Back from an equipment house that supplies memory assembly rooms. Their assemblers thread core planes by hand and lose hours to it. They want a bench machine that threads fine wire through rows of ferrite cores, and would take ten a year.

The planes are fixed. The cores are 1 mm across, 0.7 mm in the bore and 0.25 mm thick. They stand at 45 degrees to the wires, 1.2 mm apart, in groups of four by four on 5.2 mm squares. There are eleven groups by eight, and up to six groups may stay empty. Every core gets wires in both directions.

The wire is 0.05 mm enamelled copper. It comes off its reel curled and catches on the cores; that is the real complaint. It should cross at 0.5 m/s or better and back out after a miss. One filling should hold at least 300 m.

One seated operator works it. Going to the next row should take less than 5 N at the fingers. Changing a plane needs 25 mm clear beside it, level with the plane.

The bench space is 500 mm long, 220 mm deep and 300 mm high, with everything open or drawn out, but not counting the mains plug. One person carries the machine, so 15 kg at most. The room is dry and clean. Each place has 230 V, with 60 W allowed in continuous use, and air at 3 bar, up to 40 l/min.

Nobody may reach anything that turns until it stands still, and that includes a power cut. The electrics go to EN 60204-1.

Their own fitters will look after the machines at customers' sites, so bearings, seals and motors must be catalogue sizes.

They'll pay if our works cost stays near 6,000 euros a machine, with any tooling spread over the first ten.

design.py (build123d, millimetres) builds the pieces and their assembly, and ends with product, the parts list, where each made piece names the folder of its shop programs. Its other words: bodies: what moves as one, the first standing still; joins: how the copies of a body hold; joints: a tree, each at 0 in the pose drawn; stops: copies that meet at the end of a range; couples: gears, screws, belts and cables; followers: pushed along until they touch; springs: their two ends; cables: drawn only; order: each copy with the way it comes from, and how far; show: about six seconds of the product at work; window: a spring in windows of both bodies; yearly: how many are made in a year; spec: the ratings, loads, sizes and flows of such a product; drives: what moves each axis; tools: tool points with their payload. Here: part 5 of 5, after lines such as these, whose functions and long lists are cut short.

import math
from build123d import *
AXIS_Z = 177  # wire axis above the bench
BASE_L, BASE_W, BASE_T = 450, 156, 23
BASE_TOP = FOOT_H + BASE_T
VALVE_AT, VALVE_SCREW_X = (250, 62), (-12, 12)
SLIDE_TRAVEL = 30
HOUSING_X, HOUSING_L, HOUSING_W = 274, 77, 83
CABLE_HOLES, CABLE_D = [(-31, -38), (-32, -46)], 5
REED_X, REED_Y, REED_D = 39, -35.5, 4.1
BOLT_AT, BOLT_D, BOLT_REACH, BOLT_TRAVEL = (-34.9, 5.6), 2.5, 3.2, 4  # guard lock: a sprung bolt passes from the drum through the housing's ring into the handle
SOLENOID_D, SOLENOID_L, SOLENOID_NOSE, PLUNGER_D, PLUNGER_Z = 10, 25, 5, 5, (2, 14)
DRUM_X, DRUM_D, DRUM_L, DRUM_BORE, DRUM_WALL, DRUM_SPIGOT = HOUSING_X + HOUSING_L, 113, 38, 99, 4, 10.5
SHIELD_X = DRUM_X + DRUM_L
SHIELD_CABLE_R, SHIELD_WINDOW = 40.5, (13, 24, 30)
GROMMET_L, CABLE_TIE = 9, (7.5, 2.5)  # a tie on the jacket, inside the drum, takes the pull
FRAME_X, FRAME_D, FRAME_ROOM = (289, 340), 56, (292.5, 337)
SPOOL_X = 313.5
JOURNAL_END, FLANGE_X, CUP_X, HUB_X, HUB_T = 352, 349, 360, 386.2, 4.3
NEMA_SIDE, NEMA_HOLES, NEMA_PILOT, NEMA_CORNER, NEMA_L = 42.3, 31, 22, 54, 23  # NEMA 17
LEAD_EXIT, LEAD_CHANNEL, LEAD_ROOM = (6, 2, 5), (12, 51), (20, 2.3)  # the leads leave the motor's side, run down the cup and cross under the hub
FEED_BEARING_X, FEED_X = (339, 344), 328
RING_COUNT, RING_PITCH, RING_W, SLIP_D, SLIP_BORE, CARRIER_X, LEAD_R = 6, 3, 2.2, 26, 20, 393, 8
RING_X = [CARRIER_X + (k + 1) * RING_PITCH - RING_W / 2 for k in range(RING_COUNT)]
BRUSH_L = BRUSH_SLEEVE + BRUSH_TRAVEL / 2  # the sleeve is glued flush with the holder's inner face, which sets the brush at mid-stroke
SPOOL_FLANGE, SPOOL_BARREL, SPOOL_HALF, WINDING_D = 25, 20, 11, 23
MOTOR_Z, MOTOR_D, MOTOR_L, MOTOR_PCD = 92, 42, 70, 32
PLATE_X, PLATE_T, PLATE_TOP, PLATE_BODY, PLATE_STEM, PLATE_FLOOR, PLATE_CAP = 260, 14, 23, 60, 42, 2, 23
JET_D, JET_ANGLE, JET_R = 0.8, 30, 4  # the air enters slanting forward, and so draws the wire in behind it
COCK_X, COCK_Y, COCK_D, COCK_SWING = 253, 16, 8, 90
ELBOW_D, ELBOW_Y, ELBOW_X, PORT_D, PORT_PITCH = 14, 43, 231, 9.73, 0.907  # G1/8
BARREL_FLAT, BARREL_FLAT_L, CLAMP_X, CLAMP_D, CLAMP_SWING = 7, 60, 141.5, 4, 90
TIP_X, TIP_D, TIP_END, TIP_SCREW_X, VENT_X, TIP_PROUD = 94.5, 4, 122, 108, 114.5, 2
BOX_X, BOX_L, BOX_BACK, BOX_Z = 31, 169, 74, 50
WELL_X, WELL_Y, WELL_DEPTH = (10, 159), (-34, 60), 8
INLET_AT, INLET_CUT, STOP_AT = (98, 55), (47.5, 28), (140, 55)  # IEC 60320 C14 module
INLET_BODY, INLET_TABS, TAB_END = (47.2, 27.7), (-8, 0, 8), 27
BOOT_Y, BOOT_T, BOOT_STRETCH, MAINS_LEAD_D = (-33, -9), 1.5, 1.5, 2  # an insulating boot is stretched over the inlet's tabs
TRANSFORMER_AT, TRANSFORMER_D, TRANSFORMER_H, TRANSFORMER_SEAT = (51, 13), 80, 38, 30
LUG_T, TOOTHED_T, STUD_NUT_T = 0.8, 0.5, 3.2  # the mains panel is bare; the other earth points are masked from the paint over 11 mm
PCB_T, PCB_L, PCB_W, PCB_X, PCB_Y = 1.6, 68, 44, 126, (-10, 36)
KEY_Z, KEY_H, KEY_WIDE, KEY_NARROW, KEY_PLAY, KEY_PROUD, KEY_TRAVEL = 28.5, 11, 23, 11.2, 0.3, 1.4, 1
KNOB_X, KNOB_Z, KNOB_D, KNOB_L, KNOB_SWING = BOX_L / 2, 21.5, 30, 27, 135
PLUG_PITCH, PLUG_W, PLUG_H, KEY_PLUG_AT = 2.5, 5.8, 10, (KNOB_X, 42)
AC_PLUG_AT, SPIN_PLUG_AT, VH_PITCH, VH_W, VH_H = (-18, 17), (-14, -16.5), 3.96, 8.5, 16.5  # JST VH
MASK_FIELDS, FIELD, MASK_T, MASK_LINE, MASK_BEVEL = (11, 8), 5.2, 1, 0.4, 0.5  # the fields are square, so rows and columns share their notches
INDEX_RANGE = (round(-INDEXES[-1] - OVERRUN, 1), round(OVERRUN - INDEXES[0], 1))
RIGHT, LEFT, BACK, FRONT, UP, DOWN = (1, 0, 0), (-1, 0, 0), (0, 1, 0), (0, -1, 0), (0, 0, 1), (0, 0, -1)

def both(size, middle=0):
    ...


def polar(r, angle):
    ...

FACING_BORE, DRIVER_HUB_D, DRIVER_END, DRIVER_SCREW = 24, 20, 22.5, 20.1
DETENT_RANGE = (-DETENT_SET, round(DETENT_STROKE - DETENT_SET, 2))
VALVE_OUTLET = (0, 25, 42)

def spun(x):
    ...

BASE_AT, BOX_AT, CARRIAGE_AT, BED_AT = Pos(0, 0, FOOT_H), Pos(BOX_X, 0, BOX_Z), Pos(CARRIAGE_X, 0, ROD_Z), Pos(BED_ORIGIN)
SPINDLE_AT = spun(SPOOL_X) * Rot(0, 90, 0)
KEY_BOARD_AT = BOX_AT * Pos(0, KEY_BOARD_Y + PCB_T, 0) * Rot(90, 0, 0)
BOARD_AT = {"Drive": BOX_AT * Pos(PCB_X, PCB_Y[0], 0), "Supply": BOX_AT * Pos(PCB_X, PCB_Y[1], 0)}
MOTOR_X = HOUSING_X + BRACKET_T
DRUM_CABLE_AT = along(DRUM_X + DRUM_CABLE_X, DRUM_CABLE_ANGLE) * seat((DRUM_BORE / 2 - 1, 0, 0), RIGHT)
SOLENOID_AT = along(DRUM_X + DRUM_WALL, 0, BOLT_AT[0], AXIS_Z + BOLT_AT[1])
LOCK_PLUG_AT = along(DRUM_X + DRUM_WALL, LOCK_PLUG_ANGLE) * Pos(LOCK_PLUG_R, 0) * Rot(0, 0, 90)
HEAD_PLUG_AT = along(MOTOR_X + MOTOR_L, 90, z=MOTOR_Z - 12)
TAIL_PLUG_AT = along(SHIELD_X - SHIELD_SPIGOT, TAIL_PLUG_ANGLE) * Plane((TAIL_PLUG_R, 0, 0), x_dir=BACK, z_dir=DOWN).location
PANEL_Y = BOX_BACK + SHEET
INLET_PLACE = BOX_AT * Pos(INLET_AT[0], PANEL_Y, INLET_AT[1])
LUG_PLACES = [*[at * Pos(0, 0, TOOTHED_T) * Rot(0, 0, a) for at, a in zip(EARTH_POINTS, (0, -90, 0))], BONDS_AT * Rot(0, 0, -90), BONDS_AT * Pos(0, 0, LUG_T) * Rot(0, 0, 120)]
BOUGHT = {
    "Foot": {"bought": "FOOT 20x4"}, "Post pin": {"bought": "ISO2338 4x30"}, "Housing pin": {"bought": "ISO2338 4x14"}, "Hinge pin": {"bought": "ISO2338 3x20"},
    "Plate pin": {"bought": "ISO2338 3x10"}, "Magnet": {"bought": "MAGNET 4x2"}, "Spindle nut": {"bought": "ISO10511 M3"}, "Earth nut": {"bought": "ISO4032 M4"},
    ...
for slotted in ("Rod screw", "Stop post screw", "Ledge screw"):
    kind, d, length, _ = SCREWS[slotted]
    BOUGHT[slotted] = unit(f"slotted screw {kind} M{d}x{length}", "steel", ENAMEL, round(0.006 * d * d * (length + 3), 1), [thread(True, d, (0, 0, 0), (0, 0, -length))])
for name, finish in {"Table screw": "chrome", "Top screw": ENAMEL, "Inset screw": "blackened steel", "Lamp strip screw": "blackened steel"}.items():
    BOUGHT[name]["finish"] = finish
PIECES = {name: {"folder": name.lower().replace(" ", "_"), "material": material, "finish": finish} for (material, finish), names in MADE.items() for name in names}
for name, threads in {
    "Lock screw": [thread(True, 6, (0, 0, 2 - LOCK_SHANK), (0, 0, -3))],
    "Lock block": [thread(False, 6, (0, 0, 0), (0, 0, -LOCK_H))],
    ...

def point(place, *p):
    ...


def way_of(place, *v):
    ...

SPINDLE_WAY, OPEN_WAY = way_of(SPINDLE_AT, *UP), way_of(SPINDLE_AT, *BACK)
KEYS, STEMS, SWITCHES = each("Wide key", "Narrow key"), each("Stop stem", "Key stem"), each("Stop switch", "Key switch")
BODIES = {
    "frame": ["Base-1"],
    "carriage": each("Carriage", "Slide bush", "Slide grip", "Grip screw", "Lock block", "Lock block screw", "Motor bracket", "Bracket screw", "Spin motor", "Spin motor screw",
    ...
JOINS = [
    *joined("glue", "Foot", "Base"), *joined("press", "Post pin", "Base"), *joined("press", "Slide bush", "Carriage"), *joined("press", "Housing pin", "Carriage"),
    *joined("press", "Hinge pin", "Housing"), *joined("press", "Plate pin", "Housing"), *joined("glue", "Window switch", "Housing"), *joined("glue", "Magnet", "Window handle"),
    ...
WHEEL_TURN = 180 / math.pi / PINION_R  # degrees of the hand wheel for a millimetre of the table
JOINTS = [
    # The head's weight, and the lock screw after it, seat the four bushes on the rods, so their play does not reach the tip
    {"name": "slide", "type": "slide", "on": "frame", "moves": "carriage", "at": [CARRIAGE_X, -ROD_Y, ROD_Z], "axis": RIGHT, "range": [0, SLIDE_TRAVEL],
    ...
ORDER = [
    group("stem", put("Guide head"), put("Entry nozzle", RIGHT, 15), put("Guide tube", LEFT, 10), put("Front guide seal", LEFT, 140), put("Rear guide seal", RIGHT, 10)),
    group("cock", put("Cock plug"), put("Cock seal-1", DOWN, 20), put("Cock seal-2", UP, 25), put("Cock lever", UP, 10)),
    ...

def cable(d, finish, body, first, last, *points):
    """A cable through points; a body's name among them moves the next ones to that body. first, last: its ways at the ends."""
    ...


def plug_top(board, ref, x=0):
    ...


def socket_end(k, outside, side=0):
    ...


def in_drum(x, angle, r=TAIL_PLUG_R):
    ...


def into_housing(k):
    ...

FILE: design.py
def brush_wire(k):
    """From the tail plug through the shield and its window to a lower brush."""
    u, v = polar(1.7, 60 * k)
    x, r = RING_X[k], SLIP_D / 2 + BRUSH_L
    side = (k - 2.5) * 1.6
    way_in = [] if k > 1 else [(404, side, AXIS_Z - 31), (x + 3.5, side / 2, AXIS_Z - 30.5, LEFT)]
    return cable(0.9, "white plastic", "carriage", way_of(TAIL_PLUG_AT, *LEFT), UP, point(TAIL_PLUG_AT, -(RING_COUNT + 1) * PLUG_PITCH / 2, u, 5.2 + v),
                 (SHIELD_X - 4, v, AXIS_Z - SHIELD_CABLE_R - u, RIGHT), (SHIELD_X + 12, v, AXIS_Z - SHIELD_CABLE_R - u, RIGHT),
                 (max(x, 406), side, AXIS_Z - 36, UP), *way_in, (x, 0, AXIS_Z - r))


def brush_link(x):
    """Joins the two brushes of one ring."""
    r = SLIP_D / 2 + BRUSH_L
    return cable(0.9, "white plastic", "carriage", DOWN, DOWN, (x, 0, AXIS_Z - r), *[(x, y, AXIS_Z + z) for y, z in (polar(r + 4, a) for a in (-78, -40, 0, 40, 78))], (x, 0, AXIS_Z + r))


def motor_lead(k):
    """From the step motor's side down the cup's channel, under the hub and through it and the carriers to its ring."""
    u, v = polar(LEAD_R, 60 * k)
    lane, side, under = 0.9 * ((4, 3, 2, 1, 0, 5)[k] - 2.5), NEMA_SIDE / 2 + LEAD_EXIT[1], HUB_X + LEAD_ROOM[1] / 2
    at = lambda x, *p: point(spun(x), *p, 0)
    return cable(0.6, "white plastic", "rotor", OPEN_WAY, way_of(spun(0), *polar(1, 60 * k), 0), at(HUB_X - 5.5, lane, side), (*at(HUB_X - 2.5, lane, side + 1.3), RIGHT),
                 (*at(under, lane, side - 2), [-w for w in OPEN_WAY]), at(under, u, v + 2), (*at(HUB_X + LEAD_ROOM[1] + 0.5, u, v), RIGHT), (*at(RING_X[k] - 2, u, v), RIGHT),
                 at(RING_X[k], *polar(SLIP_BORE / 2, 60 * k)))


INLET_PINS = [[point(INLET_PLACE, 0, -TAB_END, z), (*point(INLET_PLACE, 0, BOOT_Y[0] - 1, z), FRONT)] for z in INLET_TABS]
JACKET_END = point(DRUM_CABLE_AT, 0, 0, -CABLE_TIE[1] - 0.5)
COIL_TOP = BOX_Z - WELL_DEPTH + TRANSFORMER_H
LUG_ENDS = [point(place, 11, 0, LUG_T) for place in LUG_PLACES]
PAY_OFF = 56  # degrees round the winding at which the wire leaves it
PALE, MOTOR_END = "#d9d6cc plastic", MOTOR_X + MOTOR_L
CABLES = [
    cable(MAINS_LEAD_D, "brown plastic", "frame", FRONT, DOWN, *INLET_PINS[0], (124, 22, 102), (106, -4, 104), (84, -6, 102), (74, 14, 98), (76, 36, COIL_TOP)),
    cable(MAINS_LEAD_D, "blue plastic", "frame", FRONT, DOWN, *INLET_PINS[1], (126, 20, 107), (107, -9, 108), (80, -11, 106), (69, 10, 100), (72, 30, COIL_TOP)),
    cable(MAINS_LEAD_D, "green plastic", "frame", FRONT, BACK, *INLET_PINS[2], (116, 32, 112), (90, 39, 104), (81, 54, 97), LUG_ENDS[2]),
    cable(2, "green plastic", "frame", FRONT, DOWN, LUG_ENDS[3], (68, 50, 88), (60, 28, 88), (60, 6, 88), (82, 4, 88), (88, 28, 88), (82, 50, 86), (79, 62, 72), LUG_ENDS[0]),
    cable(2, "green plastic", "frame", FRONT, RIGHT, LUG_ENDS[4], (66, 40, 110), (84, 8, 114), (120, 0, 116), (160, 14, 122), (184, 38, 128), LUG_ENDS[1]),
    *[cable(1.8, "yellow plastic", "frame", UP, DOWN, (104 + x, 28, COIL_TOP), (122 + x, 38, 90), point(BOARD_AT["Supply"] * Pos(*AC_PLUG_AT, PCB_T), x, 0, VH_H)) for x in both(VH_PITCH)],
    *[cable(1.8, "red plastic", "frame", FRONT, DOWN, point(BOX_AT, STOP_AT[0] + 3.2 * x, PANEL_Y - 30, STOP_AT[1]), (178 + x, 22, 110), (172 + x, -4 - x, 110), (154 - x, -2 - x, 106),
            (154 - x, 24, 100), (172 - x, 46, 86), plug_top("Supply", "J2", -x)) for x in (-1.25, 1.25)],
    cable(4.5, "grey plastic", "frame", UP, DOWN, plug_top("Supply", "J3"), (148, 13, 76), plug_top("Drive", "J1")),
    cable(CABLE_D, "grey plastic", "frame", UP, FRONT, plug_top("Drive", "J5"), (148, 5, 88), (124, -3, 93), point(KEY_BOARD_AT, *KEY_PLUG_AT, -PLUG_H)),
    *[cable(1.4, "black plastic", "frame", UP, RIGHT, plug_top("Drive", "J4", s), (179 + s, 14, 86), socket_end(2, False, s)) for s in (-1.2, 1.2)],
    *[cable(2.2, "black plastic", "frame", RIGHT, BACK, socket_end(2, True, s), (238 - s, 20 + s, 86), (243 - s, 24, 68), (244 - s, 34, 62), (246 - s, 44, 68),
            (VALVE_AT[0] - s, VALVE_AT[1] - 10, 70)) for s in (-1.2, 1.2)],
    cable(4, "grey plastic", "frame", UP, RIGHT, plug_top("Drive", "J2"), socket_end(0, False)),
    cable(4, "grey plastic", "frame", UP, RIGHT, point(BOARD_AT["Drive"], *SPIN_PLUG_AT, PCB_T + VH_H), (160, -14, 86), socket_end(1, False)),
    cable(3.2, "grey plastic", "carriage", way_of(DRUM_CABLE_AT, *DOWN), RIGHT, JACKET_END, in_drum(378, -19, 38.5), in_drum(369, -6, 40), in_drum(363, 10), in_drum(366, 25),
          point(TAIL_PLUG_AT, 0, 0, PLUG_H)),  # six cores, with slack to draw the shield back
    *[cable(0.9, "black plastic", "carriage", way_of(DRUM_CABLE_AT, *DOWN), LEFT, (JACKET_END[0] + s, *JACKET_END[1:]), in_drum(380 + s, -41, 40.5), in_drum(377 + s, -58, 43),
            in_drum(372 + s, -72 - s, 43), point(LOCK_PLUG_AT, 1.5 - s, 0, PLUG_H)) for s in (-0.6, 0.6)],  # the lock's two cores
    *[cable(0.9, "red plastic", "carriage", FRONT, LEFT, point(SOLENOID_AT, 0, -SOLENOID_D / 2, SOLENOID_L - 3 + s), in_drum(376 + s, -93, 44.5 + s), in_drum(371, -83 + s, 44 + s),
            point(LOCK_PLUG_AT, s - 1.5, 0, PLUG_H)) for s in (-0.6, 0.6)],
    cable(CABLE_D, PALE, "frame", RIGHT, way_of(DRUM_CABLE_AT, *DOWN), socket_end(0, True), (238, -24, 68), (232, -29, 50), (215, -35, 54), (214, -39, 76),  # slack for the slide
          "carriage", (237, -39, 104), (243, -39, 124), (256, -34, 136), *into_housing(0),
          (312, -31, 130), (330, -31, 114), (348, -35, 111), (367, -38, 114), (*point(DRUM_CABLE_AT, 0, 0, GROMMET_L), way_of(DRUM_CABLE_AT, *DOWN)), JACKET_END),
    cable(CABLE_D, PALE, "frame", RIGHT, LEFT, socket_end(1, True), (242, -2, 72), (249, -15, 58), (248, -32, 62),  # slack for the slide
          "carriage", (247, -39, 100), (252, -39, 119), (261, -35, 129), *into_housing(1),
          (300, -32, 124), (320, -32, 104), (352, -30, 88), (378, -22, 80), (380, -3, 80), point(HEAD_PLUG_AT, 0, 0, PLUG_H)),
    *[cable(1.4, "red plastic", "carriage", RIGHT, LEFT, point(HEAD_PLUG_AT, s * 4, 0, PLUG_H), (MOTOR_END + 15, s * 7, MOTOR_Z - 6), (MOTOR_END + 6, s * 10, MOTOR_Z)) for s in (-1, 1)],
    *[cable(1.2, "black plastic", "carriage", DOWN, LEFT, (HOUSING_X + REED_X + s, REED_Y, AXIS_Z - 19), (HOUSING_X + REED_X + s, REED_Y, 142, DOWN), (330 + s, -29, 134 + s), (337 + s, -28, 118),
            (348 + s, -26, 100 + s), (364 + s, -17, 88 + s), (368 + s, -6, 84 + s), point(HEAD_PLUG_AT, 1.8 * s, 1, PLUG_H)) for s in (-0.7, 0.7)],
    *[brush_wire(k) for k in range(RING_COUNT)], *[brush_link(x) for x in RING_X], *[motor_lead(k) for k in range(RING_COUNT)],
    cable(11, "black rubber", "frame", UP, RIGHT, point(Pos(*VALVE_AT, BASE_TOP), *VALVE_OUTLET), (238, 89, 102), (213, 93, 125), (185, 93, 150), "carriage", (188, 59, 188), (ELBOW_X + 11, ELBOW_Y, AXIS_Z)),
    cable(0.1, "copper", "rotor", way_of(SPINDLE_AT, *polar(1, PAY_OFF - 90), 0), LEFT, point(SPINDLE_AT, *polar(WINDING_D / 2 + 0.05, PAY_OFF), 0),
          (FRAME_ROOM[0] + 0.6, 0, AXIS_Z, LEFT), "carriage", (PLATE_X - 1, 0, AXIS_Z, LEFT), (TIP_X - 1, 0, AXIS_Z)),
]

product = {
    "name": "Ferrite matrix threader",
    "yearly": 10,
    "pieces": {**PIECES, **BOUGHT},
    "bodies": BODIES,
    "joins": JOINS,
    "joints": JOINTS,
    "stops": [{"joint": "slide", "at": 0, "between": ["Carriage-1", "Stop collar-2"]}, {"joint": "slide", "at": SLIDE_TRAVEL, "between": ["Carriage-1", "Stop collar-1"]},
              *[{"joint": "row", "at": end, "between": ["Slider-1", "Table bed-1"]} for end in INDEX_RANGE],
              {"joint": "window", "at": 0, "between": ["Window handle-1", "Housing-1"]}, {"joint": "air cock", "at": 0, "between": ["Cock lever-1", "Nose plate-1"]},
              {"joint": "air cock", "at": COCK_SWING, "between": ["Cock lever-1", "Lever pin-1"]}, {"joint": "tip clamp", "at": CLAMP_SWING, "between": ["Clamp lever-1", "Lever pin-2"]},
              *[{"joint": "detent", "at": end, "between": ["Detent ball-1", "Detent-1"]} for end in DETENT_RANGE],
              *[{"joint": "bolt", "at": end, "between": ["Window bolt-1", "Window lock-1"]} for end in (0, BOLT_TRAVEL)],
              *[{"joint": "speed", "at": end, "between": ["Knob-1", "Knob pin-1"]} for end in (-KNOB_SWING, KNOB_SWING)],
              *[{"joint": f"key {k + 1}", "at": end, "between": list(pair)} for k, pair in enumerate(zip(STEMS, SWITCHES)) for end in (0, KEY_TRAVEL)]],
    "couples": [{"follows": "spin motor", "drive": "spin", "between": ["Motor pulley-1", "Rotor pulley-1"], "belt": "Belt-1"},
                {"follows": "spool", "drive": "feed", "between": ["Spindle cone-1", "Cone facing-1"], "friction": True, "ratio": -1},
                {"follows": "balancer", "drive": "feed", "between": ["Balancing cone-1", "Cone facing-1"], "friction": True, "ratio": 2},
                {"follows": "row", "drive": "hand wheel", "ratio": 1 / WHEEL_TURN, "between": ["Slider-1", "Wheel shaft-1"]}],
    "followers": [{"joint": "detent", "between": ["Detent ball-1", "Notch strip-1"], "toward": -1}],
    "springs": [{"copy": "Cone spring-1", "from": ["feed shaft", [SPOOL_X + DRIVER_END, 0, AXIS_Z]], "to": ["feed shaft", [FEED_BEARING_X[0], 0, AXIS_Z]]}],
    "drives": [{"joint": "spin", "by": ["Spin motor-1", "Spin motor shaft-1"], "rated": 0.06, "peak": 0.12, "speed": 18000},
               {"joint": "feed", "by": ["Step motor-1", "Step motor shaft-1"], "rated": 0.05, "peak": 0.07, "speed": 4320},
               {"joint": "bolt", "by": ["Window lock-1", "Window bolt-1"], "rated": 0.3, "peak": 0.3, "speed": 100}],
    "tools": [{"on": "Tip nozzle-1", "at": [TIP_X, 0, AXIS_Z], "payload_kg": 0.05}],
    "cables": CABLES,
    "order": ORDER,
    "show": [{"move": {"lock": 90}, "seconds": 0.3}, {"move": {"slide": 25}, "seconds": 0.6}, {"move": {"hand wheel": -6 * FIELD * WHEEL_TURN}, "seconds": 0.9}, {"move": {"slide": 0}, "seconds": 0.6},
             {"move": {"lock": 0, "speed": 60, "key 2": KEY_TRAVEL}, "seconds": 0.4}, {"move": {"spin": 1080, "feed": 720, "key 2": 0}, "seconds": 2, "steady": True},
             {"move": {"spin": 1440, "feed": 540}, "seconds": 0.7, "steady": True}, {"move": {"key 1": KEY_TRAVEL}, "seconds": 0.2}, {"move": {"key 1": 0, "bolt": BOLT_TRAVEL}, "seconds": 0.3},
             {"move": {"window": 100, "air cock": COCK_SWING}, "seconds": 0.8}],
    "spec": {"grams": 12000,
             "volts": 230, "watts": 60, "size": [BASE_L, None, AXIS_Z + DRUM_D / 2],
             "work": [{"drive": "hand wheel", "by": "hand", "out": "row", "travel": INDEX_RANGE[1] - INDEX_RANGE[0], "newtons": 5}],
             "flows": [{"of": "air", "bar": 3, "in": [ELBOW_X + 13, ELBOW_Y, AXIS_Z], "out": [VENT_X, 0, AXIS_Z], "open": {"air cock": 0}, "shut": {"air cock": COCK_SWING}, "bore": JET_D}]},
}
